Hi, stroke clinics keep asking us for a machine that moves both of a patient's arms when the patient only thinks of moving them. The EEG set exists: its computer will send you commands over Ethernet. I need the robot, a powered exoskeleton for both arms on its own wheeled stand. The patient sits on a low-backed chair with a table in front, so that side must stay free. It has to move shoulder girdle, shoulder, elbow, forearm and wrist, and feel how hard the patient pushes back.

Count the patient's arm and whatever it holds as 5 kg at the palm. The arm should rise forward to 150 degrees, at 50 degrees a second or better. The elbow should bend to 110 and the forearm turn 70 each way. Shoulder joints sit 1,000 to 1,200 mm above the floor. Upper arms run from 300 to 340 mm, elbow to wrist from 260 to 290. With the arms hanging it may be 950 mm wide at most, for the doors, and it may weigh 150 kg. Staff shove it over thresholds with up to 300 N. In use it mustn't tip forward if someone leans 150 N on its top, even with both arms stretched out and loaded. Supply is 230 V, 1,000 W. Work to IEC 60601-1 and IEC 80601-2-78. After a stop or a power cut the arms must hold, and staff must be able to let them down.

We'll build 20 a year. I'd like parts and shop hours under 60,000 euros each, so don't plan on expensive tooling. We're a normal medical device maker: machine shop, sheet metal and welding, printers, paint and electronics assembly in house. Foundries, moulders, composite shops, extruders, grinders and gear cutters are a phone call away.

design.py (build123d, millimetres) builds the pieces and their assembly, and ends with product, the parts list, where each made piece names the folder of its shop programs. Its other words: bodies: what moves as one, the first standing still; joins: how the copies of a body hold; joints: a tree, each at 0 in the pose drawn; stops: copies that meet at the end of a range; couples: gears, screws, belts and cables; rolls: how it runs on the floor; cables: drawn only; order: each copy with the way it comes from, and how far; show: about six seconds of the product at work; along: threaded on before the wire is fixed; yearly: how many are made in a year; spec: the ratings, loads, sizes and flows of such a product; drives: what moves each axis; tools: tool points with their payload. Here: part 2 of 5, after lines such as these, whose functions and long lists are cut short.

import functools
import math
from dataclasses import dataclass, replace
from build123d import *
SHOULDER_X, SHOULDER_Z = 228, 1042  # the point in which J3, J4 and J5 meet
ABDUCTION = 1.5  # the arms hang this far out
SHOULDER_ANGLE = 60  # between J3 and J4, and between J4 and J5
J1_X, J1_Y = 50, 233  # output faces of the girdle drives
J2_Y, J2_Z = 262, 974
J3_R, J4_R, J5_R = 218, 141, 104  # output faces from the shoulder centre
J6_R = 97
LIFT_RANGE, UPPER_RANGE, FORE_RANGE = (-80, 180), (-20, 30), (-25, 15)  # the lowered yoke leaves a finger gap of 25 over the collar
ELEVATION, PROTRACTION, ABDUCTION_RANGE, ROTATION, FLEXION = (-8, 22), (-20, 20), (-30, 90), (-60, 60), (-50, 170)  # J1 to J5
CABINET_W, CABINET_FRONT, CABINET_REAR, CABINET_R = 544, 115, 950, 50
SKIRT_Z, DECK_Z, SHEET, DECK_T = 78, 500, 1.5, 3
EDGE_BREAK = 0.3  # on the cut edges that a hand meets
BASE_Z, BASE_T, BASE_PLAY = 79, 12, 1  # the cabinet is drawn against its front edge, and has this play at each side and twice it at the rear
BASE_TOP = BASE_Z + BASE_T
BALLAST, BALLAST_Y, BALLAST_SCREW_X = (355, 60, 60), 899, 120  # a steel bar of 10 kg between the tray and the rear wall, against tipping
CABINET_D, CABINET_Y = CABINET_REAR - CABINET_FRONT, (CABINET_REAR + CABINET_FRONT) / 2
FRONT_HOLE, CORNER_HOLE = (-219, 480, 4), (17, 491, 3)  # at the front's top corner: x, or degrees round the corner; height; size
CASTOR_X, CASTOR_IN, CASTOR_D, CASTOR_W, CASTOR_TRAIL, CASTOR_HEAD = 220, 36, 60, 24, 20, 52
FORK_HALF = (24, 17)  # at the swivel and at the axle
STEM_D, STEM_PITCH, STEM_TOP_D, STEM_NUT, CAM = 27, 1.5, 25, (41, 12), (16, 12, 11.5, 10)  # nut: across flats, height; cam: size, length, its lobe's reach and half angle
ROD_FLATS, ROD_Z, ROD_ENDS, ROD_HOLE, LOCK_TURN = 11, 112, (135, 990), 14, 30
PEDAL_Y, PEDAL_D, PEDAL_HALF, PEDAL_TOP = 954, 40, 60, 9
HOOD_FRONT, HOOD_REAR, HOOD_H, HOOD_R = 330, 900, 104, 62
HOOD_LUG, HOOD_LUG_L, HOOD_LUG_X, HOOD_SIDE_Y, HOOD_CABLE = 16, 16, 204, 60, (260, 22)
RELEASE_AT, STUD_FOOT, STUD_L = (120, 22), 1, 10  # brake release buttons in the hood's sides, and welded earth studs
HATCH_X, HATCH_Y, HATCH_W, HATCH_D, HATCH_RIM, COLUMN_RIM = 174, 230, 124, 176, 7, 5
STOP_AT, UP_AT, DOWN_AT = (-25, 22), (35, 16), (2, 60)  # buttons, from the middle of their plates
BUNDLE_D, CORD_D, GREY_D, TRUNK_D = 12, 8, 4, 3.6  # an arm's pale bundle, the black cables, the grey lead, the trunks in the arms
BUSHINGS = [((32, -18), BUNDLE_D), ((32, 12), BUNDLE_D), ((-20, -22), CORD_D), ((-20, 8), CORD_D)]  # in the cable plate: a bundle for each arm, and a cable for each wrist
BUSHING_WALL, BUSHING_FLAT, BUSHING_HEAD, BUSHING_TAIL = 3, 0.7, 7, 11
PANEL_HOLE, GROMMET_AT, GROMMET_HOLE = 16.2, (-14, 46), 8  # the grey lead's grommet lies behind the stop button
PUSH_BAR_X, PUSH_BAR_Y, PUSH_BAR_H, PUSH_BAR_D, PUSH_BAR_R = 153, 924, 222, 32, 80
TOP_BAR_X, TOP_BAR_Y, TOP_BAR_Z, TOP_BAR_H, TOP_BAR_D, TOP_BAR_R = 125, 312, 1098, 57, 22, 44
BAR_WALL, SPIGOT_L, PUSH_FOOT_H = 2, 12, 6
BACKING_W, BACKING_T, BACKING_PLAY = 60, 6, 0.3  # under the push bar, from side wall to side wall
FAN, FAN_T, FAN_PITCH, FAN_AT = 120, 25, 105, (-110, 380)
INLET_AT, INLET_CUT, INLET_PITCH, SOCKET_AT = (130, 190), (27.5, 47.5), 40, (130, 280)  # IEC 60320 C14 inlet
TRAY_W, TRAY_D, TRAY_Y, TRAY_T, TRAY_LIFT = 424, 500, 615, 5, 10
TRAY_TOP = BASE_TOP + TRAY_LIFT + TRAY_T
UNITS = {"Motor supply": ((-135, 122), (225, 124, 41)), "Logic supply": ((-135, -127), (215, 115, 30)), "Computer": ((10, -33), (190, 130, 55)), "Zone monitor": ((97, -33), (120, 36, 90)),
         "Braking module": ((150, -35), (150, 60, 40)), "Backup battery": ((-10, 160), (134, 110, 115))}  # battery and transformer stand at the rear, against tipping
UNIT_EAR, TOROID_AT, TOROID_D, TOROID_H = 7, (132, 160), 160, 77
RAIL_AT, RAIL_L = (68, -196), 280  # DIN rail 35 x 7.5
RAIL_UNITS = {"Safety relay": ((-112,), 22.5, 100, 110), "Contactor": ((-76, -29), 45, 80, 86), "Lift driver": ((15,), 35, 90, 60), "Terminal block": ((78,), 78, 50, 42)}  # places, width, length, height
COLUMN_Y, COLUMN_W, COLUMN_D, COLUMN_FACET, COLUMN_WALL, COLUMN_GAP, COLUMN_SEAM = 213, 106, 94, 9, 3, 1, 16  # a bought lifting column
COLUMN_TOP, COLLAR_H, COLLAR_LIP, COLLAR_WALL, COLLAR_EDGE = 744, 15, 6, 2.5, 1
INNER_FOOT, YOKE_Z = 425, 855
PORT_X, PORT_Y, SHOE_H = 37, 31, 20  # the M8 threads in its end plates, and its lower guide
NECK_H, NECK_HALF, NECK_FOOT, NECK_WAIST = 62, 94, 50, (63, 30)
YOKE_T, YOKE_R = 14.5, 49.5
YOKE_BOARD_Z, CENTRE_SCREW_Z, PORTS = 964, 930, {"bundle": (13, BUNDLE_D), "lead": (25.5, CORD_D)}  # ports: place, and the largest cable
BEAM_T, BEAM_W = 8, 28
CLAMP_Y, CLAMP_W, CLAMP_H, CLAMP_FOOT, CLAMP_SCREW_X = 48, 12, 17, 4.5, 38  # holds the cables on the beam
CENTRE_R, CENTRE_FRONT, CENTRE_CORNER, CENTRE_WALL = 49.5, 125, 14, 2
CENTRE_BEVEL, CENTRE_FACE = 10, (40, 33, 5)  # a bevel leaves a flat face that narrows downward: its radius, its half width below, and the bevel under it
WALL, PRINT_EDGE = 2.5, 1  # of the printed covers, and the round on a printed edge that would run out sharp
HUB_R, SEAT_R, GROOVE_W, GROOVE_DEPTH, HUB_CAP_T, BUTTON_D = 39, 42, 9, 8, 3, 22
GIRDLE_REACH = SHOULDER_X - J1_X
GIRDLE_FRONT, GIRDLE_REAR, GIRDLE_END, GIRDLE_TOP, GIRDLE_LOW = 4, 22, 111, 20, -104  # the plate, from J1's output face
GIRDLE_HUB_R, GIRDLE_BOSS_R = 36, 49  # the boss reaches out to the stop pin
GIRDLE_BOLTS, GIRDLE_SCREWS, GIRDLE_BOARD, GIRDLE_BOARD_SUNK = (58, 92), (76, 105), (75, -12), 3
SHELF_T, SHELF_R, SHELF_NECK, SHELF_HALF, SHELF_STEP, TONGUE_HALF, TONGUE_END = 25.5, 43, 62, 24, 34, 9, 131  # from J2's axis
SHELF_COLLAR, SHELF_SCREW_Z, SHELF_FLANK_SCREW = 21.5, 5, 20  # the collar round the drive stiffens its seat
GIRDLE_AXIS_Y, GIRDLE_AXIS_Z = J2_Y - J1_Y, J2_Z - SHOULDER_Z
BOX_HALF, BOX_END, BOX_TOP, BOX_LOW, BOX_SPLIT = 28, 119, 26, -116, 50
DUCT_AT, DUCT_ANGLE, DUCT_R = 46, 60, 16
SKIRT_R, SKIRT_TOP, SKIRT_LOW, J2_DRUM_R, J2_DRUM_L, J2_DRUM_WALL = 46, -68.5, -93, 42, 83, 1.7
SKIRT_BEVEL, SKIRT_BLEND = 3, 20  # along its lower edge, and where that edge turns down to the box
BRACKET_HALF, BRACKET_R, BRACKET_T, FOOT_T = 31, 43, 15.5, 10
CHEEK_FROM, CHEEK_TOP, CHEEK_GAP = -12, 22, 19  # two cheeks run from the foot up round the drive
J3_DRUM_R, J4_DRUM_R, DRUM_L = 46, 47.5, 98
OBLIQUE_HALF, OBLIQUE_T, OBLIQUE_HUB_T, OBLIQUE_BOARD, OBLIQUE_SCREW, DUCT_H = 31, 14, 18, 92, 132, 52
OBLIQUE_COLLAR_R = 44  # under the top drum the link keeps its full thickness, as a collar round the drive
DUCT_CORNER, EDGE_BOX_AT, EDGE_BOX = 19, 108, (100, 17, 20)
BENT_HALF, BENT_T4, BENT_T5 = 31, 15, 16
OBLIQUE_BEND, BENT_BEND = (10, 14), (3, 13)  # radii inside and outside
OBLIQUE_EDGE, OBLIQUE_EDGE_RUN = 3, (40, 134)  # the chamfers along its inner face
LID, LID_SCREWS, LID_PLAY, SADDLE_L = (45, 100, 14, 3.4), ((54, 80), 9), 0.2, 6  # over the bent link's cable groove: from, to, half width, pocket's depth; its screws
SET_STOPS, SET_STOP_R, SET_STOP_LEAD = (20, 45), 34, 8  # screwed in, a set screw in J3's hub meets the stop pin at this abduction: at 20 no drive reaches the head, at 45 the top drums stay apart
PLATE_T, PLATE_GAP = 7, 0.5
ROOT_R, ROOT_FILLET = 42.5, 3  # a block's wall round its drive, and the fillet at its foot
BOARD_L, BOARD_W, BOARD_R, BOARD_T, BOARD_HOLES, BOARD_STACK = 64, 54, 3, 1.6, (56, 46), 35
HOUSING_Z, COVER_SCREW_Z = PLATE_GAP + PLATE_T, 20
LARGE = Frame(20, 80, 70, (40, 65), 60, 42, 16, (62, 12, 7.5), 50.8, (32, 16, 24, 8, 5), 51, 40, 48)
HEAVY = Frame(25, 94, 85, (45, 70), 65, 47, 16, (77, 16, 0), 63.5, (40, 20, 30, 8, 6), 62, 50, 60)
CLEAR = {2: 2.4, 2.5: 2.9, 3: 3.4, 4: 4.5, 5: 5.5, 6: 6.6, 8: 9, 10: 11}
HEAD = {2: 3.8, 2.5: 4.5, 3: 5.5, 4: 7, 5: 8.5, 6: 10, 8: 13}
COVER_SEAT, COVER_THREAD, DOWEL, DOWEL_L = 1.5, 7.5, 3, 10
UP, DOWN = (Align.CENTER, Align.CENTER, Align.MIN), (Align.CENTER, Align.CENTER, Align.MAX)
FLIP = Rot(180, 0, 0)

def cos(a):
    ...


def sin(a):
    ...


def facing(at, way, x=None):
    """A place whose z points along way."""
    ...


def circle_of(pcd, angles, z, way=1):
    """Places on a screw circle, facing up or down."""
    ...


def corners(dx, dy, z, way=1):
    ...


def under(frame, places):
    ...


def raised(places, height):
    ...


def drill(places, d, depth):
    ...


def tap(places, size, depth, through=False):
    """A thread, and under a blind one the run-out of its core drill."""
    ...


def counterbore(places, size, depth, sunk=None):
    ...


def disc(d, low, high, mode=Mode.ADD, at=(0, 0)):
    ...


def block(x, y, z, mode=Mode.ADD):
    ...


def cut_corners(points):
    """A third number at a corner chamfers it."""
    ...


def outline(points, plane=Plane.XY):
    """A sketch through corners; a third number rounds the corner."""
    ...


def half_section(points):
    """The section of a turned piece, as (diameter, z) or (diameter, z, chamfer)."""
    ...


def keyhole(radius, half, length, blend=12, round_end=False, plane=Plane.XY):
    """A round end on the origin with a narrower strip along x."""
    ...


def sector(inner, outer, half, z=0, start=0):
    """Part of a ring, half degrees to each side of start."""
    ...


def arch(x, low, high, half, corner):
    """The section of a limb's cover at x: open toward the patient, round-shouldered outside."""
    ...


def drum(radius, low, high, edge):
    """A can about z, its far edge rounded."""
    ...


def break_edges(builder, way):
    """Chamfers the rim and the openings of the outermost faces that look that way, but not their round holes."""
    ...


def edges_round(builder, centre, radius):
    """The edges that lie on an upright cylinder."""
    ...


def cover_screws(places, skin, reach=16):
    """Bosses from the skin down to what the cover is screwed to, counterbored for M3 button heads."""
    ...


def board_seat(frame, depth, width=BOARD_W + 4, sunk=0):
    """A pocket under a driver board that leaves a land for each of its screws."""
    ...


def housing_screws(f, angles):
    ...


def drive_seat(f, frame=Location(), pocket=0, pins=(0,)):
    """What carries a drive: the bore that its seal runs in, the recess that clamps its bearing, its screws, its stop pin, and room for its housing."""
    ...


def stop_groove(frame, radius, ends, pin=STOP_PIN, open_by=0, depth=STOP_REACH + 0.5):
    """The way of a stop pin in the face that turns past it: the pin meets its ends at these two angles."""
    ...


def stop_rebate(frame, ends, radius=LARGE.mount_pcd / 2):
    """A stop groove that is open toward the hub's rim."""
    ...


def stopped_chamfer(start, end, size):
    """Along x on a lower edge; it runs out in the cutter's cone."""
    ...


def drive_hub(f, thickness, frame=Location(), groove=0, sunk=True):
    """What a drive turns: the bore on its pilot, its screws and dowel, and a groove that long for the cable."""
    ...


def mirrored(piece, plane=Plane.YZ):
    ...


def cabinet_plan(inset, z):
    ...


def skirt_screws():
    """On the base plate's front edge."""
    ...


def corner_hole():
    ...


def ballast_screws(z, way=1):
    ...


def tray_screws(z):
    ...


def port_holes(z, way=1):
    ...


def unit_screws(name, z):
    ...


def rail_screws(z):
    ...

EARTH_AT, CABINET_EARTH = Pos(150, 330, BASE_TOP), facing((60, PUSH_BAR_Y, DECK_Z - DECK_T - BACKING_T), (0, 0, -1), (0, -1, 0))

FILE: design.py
@functools.cache
def make_ballast():
    with BuildPart() as bar:
        with Locations((0, BALLAST_Y, BASE_TOP)):
            Box(*BALLAST, align=UP)
        chamfer(bar.edges(), 1)
        tap(ballast_screws(BASE_TOP, -1), 8, 16)
    return bar.part


def cabinet_shell(end):
    with BuildPart() as shell:
        extrude(cabinet_plan(0, SKIRT_Z), DECK_Z - DECK_T - SKIRT_Z)
        extrude(cabinet_plan(SHEET, SKIRT_Z), DECK_Z, mode=Mode.SUBTRACT)
        split(bisect_by=Plane((0, CABINET_Y, 0), z_dir=(0, end, 0)))
    return shell.part


def on_rear(at):
    """On the outside of the rear wall."""
    return facing((at[0], CABINET_REAR, at[1]), (0, 1, 0), (-1, 0, 0))


def inlet_screws():
    return [Pos(i * INLET_PITCH / 2, 0, 0) for i in (-1, 1)]


@functools.cache
def make_front_shell():
    with BuildPart() as shell:
        add(cabinet_shell(-1))
        drill(raised(skirt_screws(), SHEET), CLEAR[4], SHEET)
        drill([facing((FRONT_HOLE[0], CABINET_FRONT, FRONT_HOLE[1]), (0, -1, 0))], FRONT_HOLE[2], SHEET)
        drill([corner_hole()], CORNER_HOLE[2], 2 * SHEET)
        break_edges(shell, (0, 0, -1))
    return shell.part


@functools.cache
def make_rear_shell():
    with BuildPart() as shell:
        add(cabinet_shell(1))
        with BuildSketch(Plane(on_rear(FAN_AT))):  # the fan's grille
            for k in range(-5, 6):
                with Locations((0, 9 * k)):
                    SlotOverall(2 * round(math.sqrt(56 ** 2 - (9 * k) ** 2)), 5)
        extrude(amount=-SHEET, mode=Mode.SUBTRACT)
        chamfer([edge for slot in shell.faces().sort_by(Axis.Y)[-1].inner_wires() for edge in slot.edges()], EDGE_BREAK)
        with BuildSketch(Plane(on_rear(INLET_AT))):
            RectangleRounded(*INLET_CUT, 2)
        extrude(amount=-SHEET, mode=Mode.SUBTRACT)
        drill(under(on_rear(FAN_AT), corners(FAN_PITCH, FAN_PITCH, 0)), CLEAR[4], SHEET)
        drill(under(on_rear(INLET_AT), inlet_screws()), CLEAR[3], SHEET)
        drill([on_rear(SOCKET_AT)], PANEL_HOLE, SHEET)
        with BuildSketch(Plane(on_rear((0, SKIRT_Z)))):  # notches for the lock rods
            with Locations((-CASTOR_X, 0), (CASTOR_X, 0)):
                SlotCenterToCenter(2 * (ROD_Z - SKIRT_Z), ROD_HOLE + 2, rotation=90)
        extrude(amount=-2 * SHEET, mode=Mode.SUBTRACT)
        break_edges(shell, (0, 0, -1))
    return shell.part


def column_section(inset, z=0):
    """The column's faceted outline, drawn in by inset."""
    x_half, y_half, facet = COLUMN_W / 2 - inset, COLUMN_D / 2 - inset, COLUMN_FACET - inset * (2 - math.sqrt(2))
    return outline(cut_corners([(i * x_half, j * y_half, facet) for i, j in ((1, 1), (-1, 1), (-1, -1), (1, -1))]), Plane.XY.offset(z))


def hatch_place(side):
    return Pos(side * HATCH_X, HATCH_Y, DECK_Z)


def hatch_screws(z):
    return corners(HATCH_W - 2 * HATCH_RIM, HATCH_D - 2 * HATCH_RIM, z)


def push_bar_feet():
    return [Pos(i * PUSH_BAR_X, PUSH_BAR_Y, DECK_Z) for i in (-1, 1)]


@functools.cache
def make_deck():
    with BuildPart() as deck:
        extrude(cabinet_plan(0, DECK_Z), -DECK_T)
        with BuildSketch(Plane.XY.offset(DECK_Z)):
            with Locations((0, COLUMN_Y)):
                RectangleRounded(COLUMN_W + 2 * COLUMN_RIM, COLUMN_D + 2 * COLUMN_RIM, 5)
            with Locations(*[(i * HATCH_X, HATCH_Y) for i in (-1, 1)]):  # openings under the plates and the hood
                RectangleRounded(HATCH_W - 4 * HATCH_RIM, HATCH_D - 4 * HATCH_RIM, 8)
            with Locations((0, (HOOD_FRONT + HOOD_REAR) / 2)):
                RectangleRounded(CABINET_W - 70, HOOD_REAR - HOOD_FRONT - 60, 20)
        extrude(amount=-DECK_T, mode=Mode.SUBTRACT)
        tap([p for side in (-1, 1) for p in under(hatch_place(side), hatch_screws(0))], 3, DECK_T, through=True)
        drill(push_bar_feet(), CLEAR[8], DECK_T)
        break_edges(deck, (0, 0, 1))
    return deck.part


@functools.cache
def make_backing_bar():
    """Welded under the deck and to the rear and side walls: it takes the push bar's screws and the cabinet's earth screw."""
    with BuildPart() as bar:
        extrude(cabinet_plan(SHEET + BACKING_PLAY, DECK_Z - DECK_T).moved(Pos(0, BACKING_PLAY)), -BACKING_T)
        split(bisect_by=Plane((0, CABINET_REAR - SHEET - BACKING_W, 0), z_dir=(0, 1, 0)))
        drill(push_bar_feet(), CLEAR[8], DECK_T + BACKING_T)
        tap([CABINET_EARTH], 5, BACKING_T, through=True)
    return bar.part


def bushing_hole(cord):
    """Round with two flats, so that the cable can't twist."""
    d = cord + 2 * BUSHING_WALL
    with BuildSketch() as hole:
        Circle(d / 2)
        Rectangle(d, d - 2 * BUSHING_FLAT, mode=Mode.INTERSECT)
    return hole.sketch


def hatch(holes, bushings=()):
    with BuildPart() as plate:
        with BuildSketch():
            RectangleRounded(HATCH_W, HATCH_D, 4)
        extrude(amount=SHEET)
        drill(hatch_screws(SHEET), CLEAR[3], SHEET)
        for at, d in holes:
            drill([Pos(*at, SHEET)], d, SHEET)
        for at, cord in bushings:
            extrude(bushing_hole(cord).moved(Pos(*at)), SHEET, mode=Mode.SUBTRACT)
    return plate.part


@functools.cache
def make_stop_plate():
    return hatch([(STOP_AT, PANEL_HOLE), (UP_AT, PANEL_HOLE), (GROMMET_AT, GROMMET_HOLE)])


@functools.cache
def make_cable_plate():
    return hatch([(DOWN_AT, PANEL_HOLE)], BUSHINGS)


def hood_section(inset):
    half = CABINET_W / 2 - inset
    return outline([(-half, 0), (half, 0), (half, HOOD_H - inset, HOOD_R - inset), (-half, HOOD_H - inset, HOOD_R - inset)], Plane.XZ)


def hood_screws():
    return [facing((i * HOOD_LUG_X, -SHEET, HOOD_H - SHEET - HOOD_LUG / 2), (0, -1, 0), (1, 0, 0)) for i in (-1, 1)]


HOOD_L = HOOD_REAR - HOOD_FRONT - 2 * SHEET
HOOD_AT = Pos(0, HOOD_FRONT + SHEET, DECK_Z)
HOOD_BUSHING = facing((CABINET_W / 2, *HOOD_CABLE), (1, 0, 0), (0, 1, 0))  # where the data cable leaves the hood's side


def hood_side_screws():  # into lugs on the deck: with the hood off, the tray lifts out
    return [facing((i * CABINET_W / 2, y, HOOD_LUG / 2), (i, 0, 0), (0, 1, 0)) for i in (-1, 1) for y in (HOOD_SIDE_Y, HOOD_L - HOOD_SIDE_Y)]


def release_buttons():
    return [facing((i * CABINET_W / 2, *RELEASE_AT), (i, 0, 0), (0, 1, 0)) for i in (-1, 1)]


# The earth studs inside the hood, its end panels and the deck's two plates
HOOD_STUD, PANEL_STUD, HATCH_STUD = Pos(150, 80, HOOD_H - SHEET) * FLIP, facing((120, 0, 50), (0, 1, 0), (0, 0, -1)), Pos(-10, -58, 0) * FLIP


@functools.cache
def make_hood():
    with BuildPart() as hood:
        extrude(hood_section(0), HOOD_L, dir=(0, 1, 0))
        extrude(hood_section(SHEET), HOOD_L, dir=(0, 1, 0), mode=Mode.SUBTRACT)
        extrude(bushing_hole(CORD_D).moved(HOOD_BUSHING), -SHEET, mode=Mode.SUBTRACT)
        drill(hood_side_screws(), CLEAR[4], SHEET)
        drill(release_buttons(), PANEL_HOLE, SHEET)
    return hood.part


@functools.cache
def make_hood_panel():
    with BuildPart() as panel:
        extrude(hood_section(0), SHEET, dir=(0, -1, 0))
        drill(hood_screws(), CLEAR[4], SHEET)
        break_edges(panel, (0, -1, 0))
    return panel.part


@functools.cache
def make_hood_lug():
    with BuildPart() as lug:
        Box(HOOD_LUG, HOOD_LUG, HOOD_LUG_L, align=DOWN)
        tap([Location()], 4, HOOD_LUG_L, through=True)
    return lug.part


BAR_SCREW = facing((TOP_BAR_D / 2, 0, SPIGOT_L / 2), (1, 0, 0))  # above the top bar's seam


def hoop(half, height, d, radius):
    """A handle of bent tube, standing on z = 0."""
    with BuildPart() as handle:
        with BuildLine(Plane.XZ) as path:
            FilletPolyline((-half, 0), (-half, height), (half, height), (half, 0), radius=radius)
        with BuildSketch():
            with Locations((-half, 0)):
                Circle(d / 2)
                Circle(d / 2 - BAR_WALL, mode=Mode.SUBTRACT)
        sweep(path=path.line)
    return handle.part


@functools.cache
def make_push_bar():
    return hoop(PUSH_BAR_X, PUSH_BAR_H, PUSH_BAR_D, PUSH_BAR_R)


@functools.cache
def make_top_bar():
    with BuildPart() as bar:
        add(hoop(TOP_BAR_X, TOP_BAR_H, TOP_BAR_D, TOP_BAR_R))
        drill([Pos(TOP_BAR_X, 0) * BAR_SCREW], CLEAR[3], 2 * BAR_WALL)
    return bar.part


def bar_foot(d, height, tube):
    spigot = tube - 2 * BAR_WALL - 0.2
    with BuildPart() as foot:
        revolve(half_section([(0, 0), (d, 0, 0.5), (d, height, 0.5), (spigot, height), (spigot, height + SPIGOT_L, 1), (0, height + SPIGOT_L)]), Axis.Z)
        tap([FLIP], 8, min(height + SPIGOT_L, 24), through=height < SPIGOT_L)
    return foot.part


@functools.cache
def make_push_bar_foot():
    return bar_foot(PUSH_BAR_D + 8, PUSH_FOOT_H, PUSH_BAR_D)


@functools.cache
def make_top_bar_post():
    height = TOP_BAR_Z - YOKE_Z - NECK_H - BEAM_T
    with BuildPart() as post:
        add(bar_foot(TOP_BAR_D + 2, height, TOP_BAR_D))
        tap([Pos(-BAR_WALL - 0.1, 0, height) * BAR_SCREW], 3, COVER_THREAD)
    return post.part


@functools.cache
def make_tray():
    with BuildPart() as tray:
        with BuildSketch(Plane.XY.offset(TRAY_TOP)):
            with Locations((0, TRAY_Y)):
                RectangleRounded(TRAY_W, TRAY_D, 8)
        extrude(amount=-TRAY_T)
        drill(tray_screws(TRAY_TOP), CLEAR[5], TRAY_T)
        drill([Pos(0, TRAY_Y, TRAY_TOP) * Pos(*TOROID_AT)], CLEAR[8], TRAY_T)
        holes = [p for name, (at, _) in UNITS.items() for p in under(Pos(*at), unit_screws(name, 0))] + under(Pos(*RAIL_AT), rail_screws(0))
        tap(under(Pos(0, TRAY_Y, TRAY_TOP), holes), 4, TRAY_T, through=True)
    return tray.part


@functools.cache
def make_unit(name):
    """A cased unit with a mounting ear at each end, a step for its terminals and a row of slots in its top."""
    length, width, height = UNITS[name][1]
    with BuildPart() as unit:
        Box(30, length + 4 * UNIT_EAR, 2, align=UP)
        Box(width, length, height, align=UP)
        block((-width / 2, width / 2), (-length / 2, 14 - length / 2), (height / 2, height), Mode.SUBTRACT)
        with Locations((0, 10, height)), GridLocations(width / 7, 0, 6, 1):
            Box(3, length - 60, 3, mode=Mode.SUBTRACT)
        drill(unit_screws(name, 2), CLEAR[4], 2)
    return unit.part


@functools.cache
def make_isolating_transformer():
    """A toroid whose middle is potted round its bolt."""
    with BuildPart() as toroid:
        add(drum(TOROID_D / 2, 0, TOROID_H, 20))
        Hole(CLEAR[8] / 2)
    return toroid.part


RAIL_SECTION = [(-17.5, 7.5), (-17.5, 6.5), (-13.5, 6.5), (-13.5, 0), (13.5, 0), (13.5, 6.5), (17.5, 6.5), (17.5, 7.5), (12.5, 7.5), (12.5, 1), (-12.5, 1), (-12.5, 7.5)]  # EN 60715


@functools.cache
def make_din_rail():
    with BuildPart() as rail:
        extrude(outline(RAIL_SECTION, Plane.YZ), RAIL_L / 2, both=True)
        drill(rail_screws(1), CLEAR[4], 1)
    return rail.part


@functools.cache
def make_rail_unit(name):
    _, width, length, height = RAIL_UNITS[name]
    with BuildPart() as unit:
        extrude(outline([(-length / 2, 4), (-18, 4), (-17, 6.5), (-17.5, 6.5), (-17.5, 7.5), (17.5, 7.5), (17.5, 6.5), (17, 6.5), (18, 4), (length / 2, 4), (length / 2, 0.7 * height), (length / 3, 0.7 * height),
                         (length / 3, height), (-length / 3, height), (-length / 3, 0.7 * height), (-length / 2, 0.7 * height)], Plane.YZ), width / 2, both=True)
    return unit.part


@functools.cache
def make_earth_lug():
    with BuildPart() as lug:
        extrude(keyhole(5, 2, 20, 2), 1)
        Hole(5.3 / 2)
    return lug.part


@functools.cache
def make_earth_stud():  # ISO 13918 PT M5
    with BuildPart() as stud:
        revolve(half_section([(0, 0), (6.5, 0), (6.5, STUD_FOOT), (5, STUD_FOOT), (5, STUD_L, 0.5), (0, STUD_L)]), Axis.Z)
    return stud.part


@functools.cache
def make_fan():
    with BuildPart() as fan:
        with BuildSketch():
            RectangleRounded(FAN, FAN, 6)
            Circle(FAN / 2 - 2, mode=Mode.SUBTRACT)
            Circle(21)
            with PolarLocations(38, 7):
                Rectangle(44, 3, rotation=15)
        extrude(amount=-FAN_T)
        drill(corners(FAN_PITCH, FAN_PITCH, 0), 4.3, FAN_T)
    return fan.part


@functools.cache
def make_inlet():
    with BuildPart() as inlet:
        with BuildSketch():
            RectangleRounded(INLET_PITCH + 10, INLET_CUT[1] + 4, 5)
        extrude(amount=3)
        with BuildSketch():
            RectangleRounded(INLET_CUT[0] - 0.6, INLET_CUT[1] - 0.6, 2)
        extrude(amount=-28)
        block((-12, 12), (-22, -5), (-14, 3), Mode.SUBTRACT)  # the plug's well
        block((-10, 10), (8, 21), (3, 6))  # the rocker
        drill(raised(inlet_screws(), 3), CLEAR[3], 3)
    return inlet.part


@functools.cache
def make_panel_part(d, height, depth, sunk=1):
    """A button or socket with an M16 x 1 neck."""
    with BuildPart() as body:
        revolve(half_section([(0, -depth), (14, -depth), (14, -12), (16, -12), (16, 0), (d, 0), (d, height, 0.8), (d - 6, height), (d - 6, height - sunk), (0, height - sunk)]), Axis.Z)
    return body.part


@functools.cache
def make_stop_head():
    with BuildPart() as head:
        disc(15.8, 17, 20)
        add(drum(12.5, 20, 31, 4))
    return head.part


@functools.cache
def make_panel_nut():
    with BuildPart() as nut:
        with BuildSketch():
            RegularPolygon(9.5, 6, major_radius=False)
            Circle(8, mode=Mode.SUBTRACT)
        extrude(amount=3)
    return nut.part


@functools.cache
def make_grommet(hole, bore, wall):
    with BuildPart() as grommet:
        revolve(half_section([(bore, 2), (hole + 4, 2, 1), (hole + 4, 0), (hole, 0), (hole, -wall), (hole + 2, -wall), (hole - 1, -wall - 2), (bore, -wall - 2)]), Axis.Z)
    return grommet.part


@functools.cache
def make_bushing(cord):
    """Strain relief: two halves close on the cable and snap into the sheet."""
    hole, barb = cord + 2 * BUSHING_WALL, -SHEET - 0.1
    with BuildPart() as bushing:
        revolve(half_section([(0, -BUSHING_TAIL), (hole - 2, -BUSHING_TAIL), (hole + 1, barb), (hole - 0.2, barb), (hole - 0.2, 0), (0, 0)]), Axis.Z)
        Box(2 * hole, hole - 2 * BUSHING_FLAT - 0.2, 2 * BUSHING_TAIL, mode=Mode.INTERSECT)
        add(drum(hole / 2 + 1.5, 0, BUSHING_HEAD, 0.8))
        Hole(cord / 2)
        Box(0.3, 2 * hole, BUSHING_TAIL, align=DOWN, mode=Mode.SUBTRACT)
    return bushing.part


CASTOR_AXLE, ON_CAM = (0, CASTOR_TRAIL, CASTOR_D / 2 - BASE_Z), Location(Plane.XZ.shift_origin((0, 0, ROD_Z - BASE_Z)))


def hexagon(flats):
    with BuildSketch() as section:
        RegularPolygon(flats / 2, 6, major_radius=False)
    return section.sketch


@functools.cache
def make_castor_head():
    """Its stem holds the cam, which presses an undrawn plunger on swivel and tread."""
    thread, top, (d, length, lobe, lobe_half) = BASE_T + STEM_NUT[1] + 1, ROD_Z - BASE_Z + 12, CAM
    with BuildPart() as head:
        revolve(half_section([(0, top), (STEM_TOP_D, top, 1), (STEM_TOP_D, thread), (STEM_D, thread, 0.8), (STEM_D, 0), (CASTOR_HEAD, 0, 2), (CASTOR_HEAD, -7), (12, -7), (12, -14.4), (18, -14.4), (18, -16), (0, -16)]), Axis.Z)
        with Locations(ON_CAM):
            Cylinder(d / 2 + 0.1, length + 0.2, mode=Mode.SUBTRACT)
            Cylinder(ROD_HOLE / 2, STEM_D, mode=Mode.SUBTRACT)
        extrude(sector(1, lobe + 0.2, lobe_half + LOCK_TURN / 2 + 0.3, start=-90 - LOCK_TURN / 2).moved(ON_CAM), length / 2 + 0.1, both=True, mode=Mode.SUBTRACT)
    return head.part


@functools.cache
def make_castor_cam():
    d, length, lobe, lobe_half = CAM
    with BuildPart() as cam:
        with Locations(ON_CAM):
            Cylinder(d / 2, length)
        extrude(sector(1, lobe, lobe_half, start=-90).moved(ON_CAM), length / 2, both=True)
        extrude(hexagon(ROD_FLATS + 0.1).moved(ON_CAM), length, both=True, mode=Mode.SUBTRACT)
    return cam.part


@functools.cache
def make_castor_nut():
    with BuildPart() as nut:
        extrude(hexagon(STEM_NUT[0]), STEM_NUT[1])
        Hole(STEM_D / 2)
    return nut.part


@functools.cache
def make_castor_fork():
    inside, low = CASTOR_W / 2 + 2, CASTOR_AXLE[2] - 10
    with BuildPart() as fork:
        for side in (-1, 1):
            with BuildSketch(Plane.YZ.offset(side * inside)):
                with Locations((0, -13)):
                    Rectangle(26, 2)
                with Locations(CASTOR_AXLE[1:]):
                    Circle(10)
                make_hull()
            extrude(amount=side * CASTOR_HEAD / 2)
        extrude(outline([(-FORK_HALF[0], 0), (FORK_HALF[0], 0), (FORK_HALF[1], low), (-FORK_HALF[1], low)], Plane.XZ), CASTOR_D, both=True, mode=Mode.INTERSECT)
        disc(CASTOR_HEAD, -14.2, -7.2)
        with Locations(facing(CASTOR_AXLE, (1, 0, 0))):
            Cylinder(4, 2 * FORK_HALF[1] + 6)
        disc(12.2, -20, 0, Mode.SUBTRACT)
    return fork.part


def rod_place(side):
    return facing((side * CASTOR_X, 0, ROD_Z), (0, 1, 0), (-1, 0, 0))


def rod_screws(height):
    """Two whose heads keep the rod in the rear castor's stem, and the pedal's."""
    stem, beside = CABINET_REAR - CASTOR_IN, (STEM_TOP_D + HEAD[4]) / 2 + 0.3
    return [facing((0, height, along), (0, 1, 0)) for along in (stem - beside, stem + beside, PEDAL_Y + PEDAL_D / 2)]


@functools.cache
def make_lock_rod():
    with BuildPart() as rod:
        extrude(hexagon(ROD_FLATS).moved(Pos(0, 0, ROD_ENDS[0])), ROD_ENDS[1] - ROD_ENDS[0])
        tap(rod_screws(ROD_FLATS / 2), 4, ROD_FLATS, through=True)
    return rod.part


@functools.cache
def make_lock_pedal():
    """A rocker: one end is trodden to lock, the other to free."""
    with BuildPart() as pedal:
        with BuildSketch(Plane.XY.offset(PEDAL_Y)):
            add(outline([(-PEDAL_HALF, PEDAL_TOP, 2), (PEDAL_HALF, PEDAL_TOP, 2), (PEDAL_HALF, PEDAL_TOP - 6, 2), (0, -12, 20), (-PEDAL_HALF, PEDAL_TOP - 6, 2)]))
            add(hexagon(ROD_FLATS + 0.1), mode=Mode.SUBTRACT)
        extrude(amount=PEDAL_D)
        drill(rod_screws(PEDAL_TOP)[2:], CLEAR[4], PEDAL_TOP)
    return pedal.part


@functools.cache
def make_castor_wheel():
    with BuildPart() as wheel:
        with Locations(facing(CASTOR_AXLE, (1, 0, 0))):
            Cylinder(CASTOR_D / 2, CASTOR_W)
            fillet(wheel.edges().filter_by(GeomType.CIRCLE), 5)
            Cylinder(9, CASTOR_W + 3.6)
            Cylinder(4.1, 2 * CASTOR_W, mode=Mode.SUBTRACT)
    return wheel.part


# ================================================================ column and yoke: built about the column's axis, at their height
LIFT_SOCKET = facing((0, COLUMN_D / 2, BASE_TOP + 50), (0, 1, 0))


def column_seam(inset, low, high):
    block((COLUMN_SEAM - 0.5, COLUMN_SEAM + 0.5), (-COLUMN_D / 2, inset + 0.5 - COLUMN_D / 2), (low, high), Mode.SUBTRACT)


@functools.cache
def make_outer_tube():
    """The lifting column's fixed part. Its motor and screw stay undrawn; the lower guide's room ends at its inner stops."""
    with BuildPart() as tube:
        extrude(column_section(0, BASE_TOP), COLUMN_TOP - BASE_TOP)
        extrude(column_section(COLUMN_WALL, INNER_FOOT + LIFT_RANGE[0]), LIFT_RANGE[1] - LIFT_RANGE[0] + SHOE_H, mode=Mode.SUBTRACT)
        extrude(column_section(COLUMN_WALL + COLUMN_GAP - 0.1, INNER_FOOT), COLUMN_TOP, mode=Mode.SUBTRACT)
        column_seam(0, BASE_TOP, COLUMN_TOP)
        tap(port_holes(BASE_TOP, -1), 8, 20, through=True)
        drill([LIFT_SOCKET], 12, 4)
    return tube.part


@functools.cache
def make_inner_tube():
    inset = COLUMN_WALL + COLUMN_GAP
    with BuildPart() as tube:
        extrude(column_section(inset, INNER_FOOT), YOKE_Z - INNER_FOOT)
        extrude(column_section(COLUMN_WALL + 0.1, INNER_FOOT), SHOE_H)
        extrude(column_section(inset + COLUMN_WALL, INNER_FOOT), YOKE_Z - INNER_FOOT - 30, mode=Mode.SUBTRACT)
        column_seam(inset, INNER_FOOT + SHOE_H, YOKE_Z)
        tap(port_holes(YOKE_Z), 8, 26, through=True)
    return tube.part

@functools.cache
def make_collar():
    """The column's own cap, which wipes the inner tube."""
    top = COLUMN_TOP + COLLAR_LIP
    with BuildPart() as collar:
        extrude(column_section(-COLLAR_WALL, top), -COLLAR_H)
        chamfer(collar.edges().group_by(Axis.Z)[-1], COLLAR_EDGE)
        extrude(column_section(0, COLUMN_TOP), -COLLAR_H, mode=Mode.SUBTRACT)
        extrude(column_section(COLUMN_WALL + COLUMN_GAP - 0.4, top), -COLLAR_H, mode=Mode.SUBTRACT)
    return collar.part


YOKE_REAR = J1_Y - COLUMN_Y - PLATE_GAP
YOKE_FRONT, NECK_TOP, BEAM_TOP = YOKE_REAR - YOKE_T, YOKE_Z + NECK_H, YOKE_Z + NECK_H + BEAM_T


def yoke_seat(side):
    return facing((side * J1_X, J1_Y - COLUMN_Y, SHOULDER_Z), (0, -1, 0), (0, 0, -1))


def yoke_board(side):
    return facing((side * J1_X, YOKE_FRONT, YOKE_BOARD_Z), (0, -1, 0), (1, 0, 0))


def yoke_cable(side, name):
    """The size of what goes through a port."""
    return GREY_D if side < 0 and name == "lead" else PORTS[name][1]


def yoke_port(side, name, d):
    """A cable's way through the plate, just above the handle beam."""
    return facing((side * PORTS[name][0], YOKE_FRONT, BEAM_TOP + d / 2), (0, -1, 0))


def yoke_post(side):
    return facing((side * J1_X, YOKE_FRONT, CENTRE_SCREW_Z), (0, -1, 0))


@functools.cache
def make_yoke():
    with BuildPart() as yoke:
        with BuildSketch(Plane.XZ) as neck:
            with BuildLine():
                flank = ThreePointArc((NECK_FOOT, YOKE_Z), (NECK_WAIST[0], YOKE_Z + NECK_WAIST[1]), (NECK_HALF, NECK_TOP - 2))
                Polyline(flank @ 1, (NECK_HALF, NECK_TOP), (0, NECK_TOP), (0, YOKE_Z), flank @ 0)
            make_face()
            mirror(about=Plane.YZ)
        extrude(amount=COLUMN_D / 2, both=True)
        with BuildSketch(Plane.XZ.offset(-YOKE_FRONT)) as plate:
            with Locations((0, NECK_TOP)):
                Rectangle(2 * NECK_HALF, SHOULDER_Z - NECK_TOP, align=(Align.CENTER, Align.MIN))
            with Locations((-J1_X, SHOULDER_Z), (J1_X, SHOULDER_Z)):
                Circle(YOKE_R)
            with Locations((0, SHOULDER_Z)):
                Rectangle(2 * J1_X, 50)
            fillet([v for v in plate.vertices() if abs(v.Y - SHOULDER_Z - 25) < 0.01], 6)
            fillet([v for v in plate.vertices() if abs(abs(v.X) - NECK_HALF) < 0.01 and v.Y > NECK_TOP + 1], 12)
        extrude(amount=-YOKE_T)
        for side in (-1, 1):
            drive_seat(HEAVY, yoke_seat(side), YOKE_T - PLATE_T, [90 * side])
            board_seat(yoke_board(side), 6)
            tap([yoke_post(side)], 3, COVER_THREAD)
            for name, (_, d) in PORTS.items():
                drill([yoke_port(side, name, d)], d + 1, YOKE_T)
        counterbore(port_holes(NECK_TOP)[0::2], 8, NECK_H, 12)
        drill(port_holes(NECK_TOP)[1::2], CLEAR[8], NECK_H)
    return yoke.part


def clamp_screws(z):
    return [Pos(i * CLAMP_SCREW_X, CLAMP_Y, z) for i in (-1, 1)]


@functools.cache
def make_cable_clamp():
    with BuildPart() as clamp:
        with BuildSketch(Plane.XZ.offset(-CLAMP_Y)):
            with Locations((0, BEAM_TOP)):
                Rectangle(2 * CLAMP_SCREW_X - 9, CLAMP_H, align=(Align.CENTER, Align.MIN))
                Rectangle(2 * CLAMP_SCREW_X + 12, CLAMP_FOOT, align=(Align.CENTER, Align.MIN))
            for side in (-1, 1):
                for name, (x, _) in PORTS.items():
                    with Locations((side * x, BEAM_TOP)):  # lower than the cable, which it squeezes
                        SlotOverall(2 * yoke_cable(side, name) - 0.6, yoke_cable(side, name), rotation=90, mode=Mode.SUBTRACT)
        extrude(amount=CLAMP_W / 2, both=True)
        drill(clamp_screws(BEAM_TOP + CLAMP_FOOT), CLEAR[4], CLAMP_FOOT)
    return clamp.part


def beam_posts(z, way=1):
    return [facing((i * TOP_BAR_X, TOP_BAR_Y - COLUMN_Y, z), (0, 0, way)) for i in (-1, 1)]


@functools.cache
def make_handle_beam():
    near, far, stem, end = PORT_Y - 10, TOP_BAR_Y - COLUMN_Y, PORT_X + 11, TOP_BAR_X + BEAM_W / 2
    half = [(stem, near, 4), (stem, far - BEAM_W / 2, 12), (end, far - BEAM_W / 2, 12), (end, far + BEAM_W / 2, 12)]
    with BuildPart() as beam:
        extrude(outline(half + [(-x, y, r) for x, y, r in half[::-1]], Plane.XY.offset(NECK_TOP)), BEAM_T)
        drill(port_holes(BEAM_TOP)[1::2] + beam_posts(BEAM_TOP), CLEAR[8], BEAM_T)
        tap(clamp_screws(BEAM_TOP), 4, BEAM_T, through=True)
    return beam.part


CENTRE_L, CENTRE_LOW = J1_Y - CENTRE_FRONT, SHOULDER_Z - NECK_TOP - 0.5
CENTRE_POST = CENTRE_L - YOKE_T - PLATE_GAP - 3


def centre_screws():
    """One in the cover's face; those in the drive's housing hold its top."""
    return [*housing_screws(HEAVY, (-135, 135)), Pos(SHOULDER_Z - CENTRE_SCREW_Z, 0, CENTRE_L - 3)]


def centre_plan(z, radius, half, low, corner):
    with BuildSketch(Plane.XY.offset(z)) as plan:
        with BuildLine():
            CenterArc((0, 0), radius, 90, 180)
            Polyline((0, -radius), (low, -half), (low, half), (0, radius))
        make_face()
        fillet(plan.vertices().group_by(Axis.X)[-1], corner)
    return plan.sketch


def centre_body(inset):
    radius, half, below = CENTRE_FACE
    side = [size - inset for size in (CENTRE_R, CENTRE_R, CENTRE_LOW, CENTRE_CORNER)]
    face = [size - inset / 2 for size in (radius, half, CENTRE_LOW - below - inset / 2, CENTRE_CORNER - below)]
    with BuildPart() as body:
        extrude(centre_plan(YOKE_T + PLATE_GAP - inset, *side), CENTRE_L - CENTRE_BEVEL - YOKE_T - PLATE_GAP + inset / 2)
        loft([centre_plan(CENTRE_L - CENTRE_BEVEL - inset / 2, *side), centre_plan(CENTRE_L - inset, *face)], ruled=True)
    return body.part


@functools.cache
def make_centre_cover():
    """In the frame of its drive, x downward."""
    with BuildPart() as cover:
        add(skin := centre_body(0))
        add(centre_body(CENTRE_WALL), mode=Mode.SUBTRACT)
        cover_screws(centre_screws(), skin)
    return cover.part


# ================================================================ girdle: built on J1's output face, x outward, y to the rear
GIRDLE_HUB = facing((0, 0, 0), (0, -1, 0), (1, 0, 0))
GIRDLE_SEAT = facing((GIRDLE_REACH, GIRDLE_AXIS_Y, GIRDLE_AXIS_Z), (0, 0, -1), (-1, 0, 0))
TONGUE_Z = GIRDLE_AXIS_Z - PLATE_GAP - SHELF_T / 2
GIRDLE_BOARD_AT = facing((GIRDLE_BOARD[0], GIRDLE_REAR - GIRDLE_BOARD_SUNK, GIRDLE_BOARD[1]), (0, 1, 0), (1, 0, 0))


def girdle_bolts():
    return [facing((x, GIRDLE_FRONT, TONGUE_Z), (0, -1, 0)) for x in GIRDLE_BOLTS]


def girdle_front_screws():
    return [facing((x, GIRDLE_FRONT, TONGUE_Z), (0, -1, 0)) for x in GIRDLE_SCREWS]


def girdle_rear_screws():
    return [facing((x, GIRDLE_REAR, -54), (0, 1, 0)) for x in (36, 88)]


@functools.cache
def make_left_girdle_plate():
    with BuildPart() as plate:
        with BuildSketch(Plane.XZ.offset(-GIRDLE_FRONT)) as side:
            add(outline([(0, GIRDLE_TOP), (-10, -30), (42, GIRDLE_LOW, 12), (GIRDLE_END, GIRDLE_LOW, 6), (GIRDLE_END, GIRDLE_TOP, 6)]))
            Circle(GIRDLE_HUB_R)
            fillet([v for v in side.vertices() if abs(math.hypot(v.X, v.Y) - GIRDLE_HUB_R) < 0.01 and v.X < GIRDLE_HUB_R - 1], 10)
        extrude(amount=GIRDLE_FRONT - GIRDLE_REAR)
        with BuildSketch(Plane.XZ):
            add(side.sketch_local)
            Circle(GIRDLE_BOSS_R, mode=Mode.INTERSECT)
        extrude(amount=-GIRDLE_FRONT)
        drive_hub(HEAVY, GIRDLE_REAR, GIRDLE_HUB)
        stop_groove(GIRDLE_HUB, HEAVY.mount_pcd / 2, [-a for a in ELEVATION])
        with BuildSketch(Plane.XZ.offset(-GIRDLE_REAR)):  # the shelf's tongue lies in this groove
            with Locations((GIRDLE_END - 10, TONGUE_Z)):
                RectangleRounded(2 * (GIRDLE_END - 10 - (GIRDLE_REACH - TONGUE_END - 6)), SHELF_T + 0.1, 5.5)
        extrude(amount=GIRDLE_REAR - GIRDLE_AXIS_Y + TONGUE_HALF, mode=Mode.SUBTRACT)
        board_seat(GIRDLE_BOARD_AT, 4, sunk=GIRDLE_BOARD_SUNK)
        counterbore(girdle_bolts(), 8, GIRDLE_REAR)
        tap(girdle_front_screws() + girdle_rear_screws(), 3, COVER_THREAD)
    return plate.part


@functools.cache
def make_right_girdle_plate():
    return mirrored(make_left_girdle_plate())


SHELF_SLOPE = math.degrees(math.atan2(SHELF_HALF, SHELF_NECK) + math.acos(SHELF_R / math.hypot(SHELF_NECK, SHELF_HALF)))  # where the flanks leave the round end


def shelf_screws(side):
    """In the shelf's front (-1) or rear (1) edge: one in the round end, one in the flank."""
    return [Rot(0, 0, side * a) * facing((SHELF_R, -side * along, SHELF_SCREW_Z), (1, 0, 0)) for a, along in ((135, 0), (SHELF_SLOPE, SHELF_FLANK_SCREW))]


def shelf_plan(grow=0, z=0):
    """About J2's axis, x toward the column."""
    with BuildSketch(Plane.XY.offset(z)) as plan:
        Circle(SHELF_R + grow)
        half = [((SHELF_R + grow) * cos(SHELF_SLOPE), (SHELF_R + grow) * sin(SHELF_SLOPE)), (SHELF_NECK + grow, SHELF_HALF + grow, 4)]
        add(outline(half + [(x, -y, *r) for x, y, *r in half[::-1]]))
    return plan.sketch


@functools.cache
def make_girdle_shelf():
    with BuildPart() as shelf:
        with BuildSketch(Plane.XY.offset(PLATE_GAP)) as plan:
            add(shelf_plan())
            Rectangle(TONGUE_END, 2 * TONGUE_HALF, align=(Align.MIN, Align.CENTER))
            fillet([v for v in plan.vertices() if abs(v.X - SHELF_NECK) + abs(abs(v.Y) - TONGUE_HALF) < 0.01], 4.5)
        extrude(amount=SHELF_T)
        block((-SHELF_R, SHELF_STEP), (-SHELF_R, SHELF_R), (SHELF_COLLAR, 2 * SHELF_T), Mode.SUBTRACT)
        drive_seat(LARGE, pocket=SHELF_T, pins=(-90, 90))  # on each arm the front hole takes the pin
        tap(shelf_screws(-1) + shelf_screws(1), 3, COVER_THREAD)
        tap([facing((GIRDLE_REACH - x, TONGUE_HALF, PLATE_GAP + SHELF_T / 2), (0, 1, 0)) for x in GIRDLE_BOLTS], 8, 2 * TONGUE_HALF, through=True)
    return shelf.part


@functools.cache
def girdle_body(inset):
    """The girdle's skin, or the room in it: a box, the skirt round the shelf, and the hanging drum."""
    on_axis, thin = Pos(GIRDLE_REACH, GIRDLE_AXIS_Y), J2_DRUM_WALL * bool(inset)
    with BuildPart() as box:
        with BuildSketch(Plane.XZ.offset(-GIRDLE_AXIS_Y)):
            add(outline([(0, BOX_TOP - inset), (-24 + inset, -26), (40 + inset, BOX_LOW + inset, 14), (BOX_END - inset, BOX_LOW + inset), (BOX_END - inset, BOX_TOP - inset, 8 - inset)]))
            Circle(GIRDLE_HUB_R + 4 - inset)
        extrude(amount=BOX_HALF - inset - 0.2 * bool(inset), both=True)
        if not inset:
            fillet(box.edges().filter_by(Plane.XZ).filter_by(lambda e: e.center().X > BOX_SPLIT and e.center().Z > 0 or abs(e.center().X - BOX_END) < 0.01), 5)
    with BuildPart() as skirt:
        with BuildSketch(Plane.XY.offset(BOX_LOW + inset)):
            with Locations(on_axis):
                Circle(SKIRT_R - inset)
            with Locations((BOX_END - 14, GIRDLE_AXIS_Y)):
                Rectangle(2, 2 * (BOX_HALF - inset) - 1)
            make_hull()
        extrude(amount=SKIRT_TOP - BOX_LOW - inset)
        extrude(outline([(BOX_END + 9 - inset, BOX_LOW), (BOX_END + 37 - inset, SKIRT_LOW + inset, SKIRT_BLEND + inset), (300, SKIRT_LOW + inset), (300, BOX_LOW)], Plane.XZ), 200, both=True, mode=Mode.SUBTRACT)
        if not inset:
            underside = skirt.faces().filter_by(lambda f: f.normal_at().Z < -0.1 and f.center().Z > BOX_LOW + 1)
            chamfer(underside.edges().filter_by(Axis.Y, reverse=True), SKIRT_BEVEL)
    with BuildPart() as body:
        add([box.part, skirt.part])
        add(drum(J2_DRUM_R - thin, 14, J2_DRUM_L - thin, 9 - inset).moved(GIRDLE_SEAT))
        riser = Pos(DUCT_AT * cos(DUCT_ANGLE), DUCT_AT * sin(DUCT_ANGLE))  # way for the cables behind the drum
        add(drum(DUCT_R - inset, 14 + inset, J2_DRUM_L - 0.5 - thin, 5 - inset).moved(GIRDLE_SEAT * riser))
        with BuildSketch(Plane(GIRDLE_SEAT).offset(15 + inset)):
            add(Face(Wire.make_circle(DUCT_R - 0.5 - inset)).moved(riser))
            with Locations((68, 12)):
                Circle(DUCT_R - 0.5 - inset)
            make_hull()
        extrude(amount=31 - 2 * inset)
    return body.part


def girdle_shell(mode, gap, screws, on_shelf):
    with BuildPart() as shell:
        add(skin := girdle_body(0))
        add(girdle_body(WALL), mode=Mode.SUBTRACT)
        block((BOX_SPLIT + gap, 400), (-100, GIRDLE_AXIS_Y - gap), (-300, 300), mode)
        bore = edges_round(shell, (GIRDLE_REACH, GIRDLE_AXIS_Y), J2_DRUM_R - J2_DRUM_WALL)
        fillet([e for e in bore if e.bounding_box().min.Z > BOX_LOW and e.bounding_box().max.Z > GIRDLE_LOW], PRINT_EDGE)  # the drum's mouth in the skirt's floor
        extrude(shelf_plan(0.4, -2).moved(GIRDLE_SEAT), 14, dir=(0, 0, -1), mode=Mode.SUBTRACT)
        block((BOX_END - WALL, BOX_END), (-100, 100), (SKIRT_TOP, SKIRT_TOP + WALL), Mode.SUBTRACT)  # the gap over the shelf ends square
        cover_screws(screws, skin, 2 * BOX_HALF)
        cover_screws(under(GIRDLE_SEAT, on_shelf), skin, 10)
        block((-100, BOX_SPLIT), (-100, GIRDLE_FRONT + 0.5), (-200, 200), Mode.SUBTRACT)
    return shell.part


@functools.cache
def make_left_girdle_front():
    return girdle_shell(Mode.INTERSECT, 0.2, girdle_front_screws(), shelf_screws(-1))


@functools.cache
def make_left_girdle_rear():
    return girdle_shell(Mode.SUBTRACT, -0.2, girdle_rear_screws(), shelf_screws(1)[:1])


@functools.cache
def make_right_girdle_front():
    return mirrored(make_left_girdle_front())


@functools.cache
def make_right_girdle_rear():
    return mirrored(make_left_girdle_rear())


# ================================================================ shoulder
BRACKET_H = SHOULDER_Z - J2_Z
BRACKET_HUB = facing((BRACKET_H, 0, J2_Y - J3_R), (1, 0, 0), (0, 0, 1))


@functools.cache
def make_shoulder_bracket():
    """In J3's frame, x downward."""
    with BuildPart() as bracket:
        extrude(keyhole(BRACKET_R, BRACKET_HALF, BRACKET_H, plane=Plane.XY.offset(PLATE_GAP)), CHEEK_TOP - PLATE_GAP)
        block((-BRACKET_R, CHEEK_FROM), (-BRACKET_R, BRACKET_R), (HOUSING_Z, CHEEK_TOP), Mode.SUBTRACT)
        with BuildSketch(Plane.XY.offset(PLATE_GAP + BRACKET_T)):  # between the cheeks a driver reaches the foot's screws
            RectangleRounded(2 * (BRACKET_H - FOOT_T), 2 * CHEEK_GAP, 6.5)
        extrude(amount=CHEEK_TOP, mode=Mode.SUBTRACT)
        with BuildSketch(Plane(BRACKET_HUB)):
            Circle(BRACKET_HALF)
            Rectangle(J2_Y - J3_R - PLATE_GAP, 2 * BRACKET_HALF, align=(Align.MAX, Align.CENTER))
        extrude(amount=-FOOT_T)
        drive_seat(LARGE, pocket=CHEEK_TOP, pins=(-90, 90))  # on each arm the inner hole takes the pin
        drive_hub(LARGE, FOOT_T, BRACKET_HUB, sunk=False)
        stop_groove(BRACKET_HUB, LARGE.mount_pcd / 2, [180 + a for a in PROTRACTION])
    return bracket.part


def bracket_body(inset):
    with BuildPart() as body:
        extrude(keyhole(J3_DRUM_R - inset, BRACKET_HALF + 3 - inset, BRACKET_H - 1 + 12 * bool(inset), 10 + inset, plane=Plane.XY.offset(HOUSING_Z + 4.5 - inset)), DRUM_L - HOUSING_Z - 4.5)
        fillet([e for e in body.edges().group_by(Axis.Z)[-1] if e.center().X < BRACKET_H - 2], 9 - inset)
    return body.part


@functools.cache
def make_bracket_cover():
    with BuildPart() as cover:
        add(skin := bracket_body(0))
        add(bracket_body(WALL), mode=Mode.SUBTRACT)
        cover_screws(housing_screws(LARGE, (-135, 135)), skin)
    return cover.part


def next_hub(here, there):
    """The neighbouring shoulder axis, from the output face of this one; x points back along the link."""
    return Pos(0, 0, -here) * Rot(0, SHOULDER_ANGLE, 0) * Pos(0, 0, there) * Rot(0, 0, 180)


def bend_at(near, far):
    """How far from its axis a face at near from the shoulder centre meets the neighbour's face at far."""
    return (far - near * cos(SHOULDER_ANGLE)) / sin(SHOULDER_ANGLE)


def round_bend(link, radius, faces, other_faces, radii):
    """Rounds the inside and the outside of a shoulder link's bend."""
    for face, other, size in zip(faces, other_faces, radii):
        fillet(link.edges().filter_by(Axis.Y).sort_by_distance((bend_at(face, other), 0, face - radius))[0], size)


def bent_leg(plan, radius, faces, other_faces):
    """One flat leg of a shoulder link, mitred where it meets the other; faces are inner and outer distances from the shoulder centre."""
    (inner, outer), ends = faces, [bend_at(a, b) for a, b in zip(faces, other_faces)]
    with BuildPart() as leg:
        extrude(plan.moved(Pos(0, 0, inner - radius)), outer - inner)
        extrude(outline([(-100, inner - radius), (ends[0], inner - radius), (ends[1], outer - radius), (-100, outer - radius)], Plane.XZ), 100, both=True, mode=Mode.INTERSECT)
    return leg.part


OBLIQUE_HUB, BENT_HUB = next_hub(J4_R, J3_R), next_hub(J5_R, J4_R)
# At rest the left arm's stop pins stand at these angles in the hubs of J3, J4 and J5
J4_LEAN = math.degrees(math.asin(1 / math.tan(math.radians(SHOULDER_ANGLE))))
J3_PIN, J4_PIN, J5_PIN = 270 - J4_LEAN + ABDUCTION, 180 - 2 * J4_LEAN, J4_LEAN - 180
OBLIQUE_BACK = PLATE_GAP + OBLIQUE_T
OBLIQUE_BOARD_AT, OBLIQUE_COVER_SCREW = Pos(OBLIQUE_BOARD, 0, OBLIQUE_BACK), Pos(OBLIQUE_SCREW, 16, OBLIQUE_BACK)


def edge_box_place(side):
    return facing((EDGE_BOX_AT, side * OBLIQUE_HALF, PLATE_GAP + OBLIQUE_T / 2), (0, side, 0), (1, 0, 0))


def set_stops(side=1):
    """In the face of J3's hub."""
    return circle_of(2 * SET_STOP_R, [side * (J3_PIN + SET_STOP_LEAD + a) for a in SET_STOPS], -OBLIQUE_HUB_T, -1)


def edge_box_screws():
    return [Pos(i * 28, 0, 0) for i in (-1, 1)]


@functools.cache
def make_oblique_link():
    """The left one, in J4's frame, x toward J3."""
    long, short = (J4_R + PLATE_GAP, J4_R + OBLIQUE_BACK), (J3_R - OBLIQUE_HUB_T, J3_R)
    with BuildPart() as link:
        add(bent_leg(keyhole(OBLIQUE_COLLAR_R, OBLIQUE_HALF, 200), J4_R, long, short))
        add(bent_leg(keyhole(HUB_R, OBLIQUE_HALF, 100), J3_R, short, long).moved(OBLIQUE_HUB))
        round_bend(link, J4_R, long, short, OBLIQUE_BEND)
        drive_seat(LARGE, pocket=OBLIQUE_T)
        drive_hub(LARGE, OBLIQUE_HUB_T, OBLIQUE_HUB, groove=75)
        stop_rebate(OBLIQUE_HUB, [J3_PIN + a for a in ABDUCTION_RANGE], SET_STOP_R - 0.5)
        tap(under(OBLIQUE_HUB, set_stops()), 6, OBLIQUE_HUB_T, through=True)
        for side in (-1, 1):
            stopped_chamfer(*[Vector(x, side * OBLIQUE_HALF, PLATE_GAP) for x in OBLIQUE_EDGE_RUN], OBLIQUE_EDGE)
        board_seat(OBLIQUE_BOARD_AT, 3, BOARD_W)
        for side in (-1, 1):
            tap([Pos(OBLIQUE_SCREW, side * OBLIQUE_COVER_SCREW.position.Y, OBLIQUE_BACK), *under(edge_box_place(side), edge_box_screws())], 3, COVER_THREAD)
    return link.part


@functools.cache
def make_right_oblique_link():
    return mirrored(make_oblique_link(), Plane.XZ)


def oblique_body(inset):
    low = OBLIQUE_BACK - inset
    with BuildPart() as body:
        extrude(arch(0, low, DUCT_H - inset, OBLIQUE_HALF - inset, DUCT_CORNER - inset), 200)
        split(bisect_by=Plane(OBLIQUE_HUB * Pos(0, 0, -1 + inset)), keep=Keep.BOTTOM)
        add(drum(J4_DRUM_R - inset, HOUSING_Z + 1 - inset, DRUM_L - inset, 14 - inset))
    return body.part


@functools.cache
def make_top_drum():
    with BuildPart() as cover:
        add(skin := oblique_body(0))
        add(oblique_body(WALL), mode=Mode.SUBTRACT)
        extrude(keyhole(OBLIQUE_COLLAR_R + 0.5, OBLIQUE_HALF + 0.5, 100, 11.5), OBLIQUE_BACK, mode=Mode.SUBTRACT)
        cover_screws(housing_screws(LARGE, (-135, 135)), skin)
        cover_screws([OBLIQUE_COVER_SCREW], skin, DUCT_H)
    return cover.part


@functools.cache
def make_edge_box():
    length, high, wide = EDGE_BOX
    with BuildPart() as case:
        Box(length, wide, high, align=UP)
        fillet(case.edges().filter_by(Axis.Z) + case.edges().group_by(Axis.Z)[-1], 4)
        skin = case.part
        Box(length - 2 * WALL, wide - 2 * WALL, high - WALL, align=UP, mode=Mode.SUBTRACT)
        cover_screws(edge_box_screws(), skin, high)
    return case.part


def lid_screws():
    return [Pos(x, j * LID_SCREWS[1], -LID[3]) for x in LID_SCREWS[0] for j in (-1, 1)]


@functools.cache
def make_bent_link():
    """The left one, in J5's frame, x toward J4."""
    long, short = (J5_R - BENT_T5, J5_R), (J4_R - BENT_T4, J4_R)
    with BuildPart() as link:
        add(bent_leg(keyhole(HUB_R, BENT_HALF, 150), J5_R, long, short))
        add(bent_leg(keyhole(HUB_R, BENT_HALF, 100, 9), J4_R, short, long).moved(BENT_HUB))
        round_bend(link, J5_R, long, short, BENT_BEND)
        drive_hub(LARGE, BENT_T5, groove=125)
        drive_hub(LARGE, BENT_T4, BENT_HUB, groove=60)
        stop_rebate(BENT_HUB, [J4_PIN + a for a in ROTATION])
        stop_rebate(Location(), [J5_PIN - a for a in FLEXION])
        start, end, half, depth = LID
        with BuildSketch():  # the lid's pocket runs out through the bend
            with Locations((start, 0)):
                RectangleRounded(end, 2 * half, 5.5, align=(Align.MIN, Align.CENTER))
        extrude(amount=-depth, mode=Mode.SUBTRACT)
        tap(lid_screws(), 3, COVER_THREAD)
    return link.part


@functools.cache
def make_cable_lid():
    """Lies flush in the bent link. A saddle at each end presses the trunks on the groove's floor, so that neither J4 nor J5 twists them there."""
    start, end, half, depth = LID
    corner = bend_at(J5_R, J4_R)
    with BuildPart() as lid:
        with BuildSketch(Plane.XY.offset(-depth)):
            with Locations((start + LID_PLAY, 0)):
                RectangleRounded(end, 2 * (half - LID_PLAY), 5.5 - LID_PLAY, align=(Align.MIN, Align.CENTER))
        extrude(amount=depth - LID_PLAY / 2)
        side = outline([(0, 0), (corner, 0, BENT_BEND[1]), (corner + BENT_T5 * cos(SHOULDER_ANGLE), -BENT_T5 * sin(SHOULDER_ANGLE)), (0, -BENT_T5)], Plane.XZ)
        extrude(side, half, both=True, mode=Mode.INTERSECT)
        block((end, 2 * end), (-half, half), (-depth, 0), Mode.SUBTRACT)
        for x in LID_SCREWS[0]:
            with BuildSketch(Plane.XZ):
                add(outline([(x - SADDLE_L / 2, -depth), *[(x + i * SADDLE_L / 2, TRUNK_D - GROOVE_DEPTH - 0.3, 1) for i in (-1, 1)], (x + SADDLE_L / 2, -depth)]))
            extrude(amount=GROOVE_W / 2 - LID_PLAY, both=True)
        counterbore(raised(lid_screws(), depth), 3, depth, depth - COVER_SEAT)
    return lid.part


@functools.cache
def make_right_bent_link():
    return mirrored(make_bent_link(), Plane.XZ)


def hub_cap(bore):
    """Its rim is knurled, to stay in the hub's bore."""
    with BuildPart() as cap:
        revolve(half_section([(bore, 0), (LARGE.pilot + 0.08, 0, 0.4), (LARGE.pilot + 0.08, HUB_CAP_T, 0.4), (bore, HUB_CAP_T)]), Axis.Z)
    return cap.part


@functools.cache
def make_hub_cap():
    return hub_cap(0)


@functools.cache
def make_hub_ring():
    return hub_cap(BUTTON_D)


@functools.cache
def make_hub_button():
    """Its spigot is knurled, to stay in the plastic ring."""
    with BuildPart() as button:
        revolve(half_section([(0, 0), (BUTTON_D + 0.08, 0, 0.4), (BUTTON_D + 0.08, HUB_CAP_T), (27, HUB_CAP_T), (27, 4.5, 0.8), (18, 4.5, 0.8), (18, 2.5), (9, 2.5), (9, 1), (0, 1)]), Axis.Z)
    return button.part


# ================================================================ upper arm
UPPER_IN = J5_R + PLATE_GAP
UPPER_OUT, SLIDE_IN = UPPER_IN + PLATE_T, J6_R + PLATE_GAP
J5_SEAT, J6_SEAT = Pos(0, 0, J5_R), Pos(0, 0, J6_R) * Rot(0, 0, 180)


def edge_screws(xs, half, z):
    return [facing((x, j * half, z), (0, j, 0)) for j in (-1, 1) for x in xs]


def clamp_slot(screws, travel, size, z, depth):
    """A slot whose ends stop the clamp screws."""
    play, first, last = (CLEAR[size] - size) / 2, screws[0] + travel[0], screws[1] + travel[1]
    with BuildSketch(Plane.XY.offset(z)) as slot:
        with Locations(((first + last) / 2, 0)):
            SlotCenterToCenter(last - first - 2 * play, CLEAR[size])
    extrude(slot.sketch, depth, mode=Mode.SUBTRACT)


def run_out(x, z, radius):
    """Blends the block round a drive into the plate's face at z: by a hollow that ends at x, and by a fillet round the housing."""
    with BuildSketch(Plane.XZ) as hollow:
        with Locations((x, z + radius)):
            Circle(radius)
    extrude(hollow.sketch, SEAT_R, both=True, mode=Mode.SUBTRACT)
    revolve(outline([(0, z), (ROOT_R, z, ROOT_FILLET), (ROOT_R, z + radius), (0, z + radius)], Plane.XZ), Axis.Z, mode=Mode.SUBTRACT)
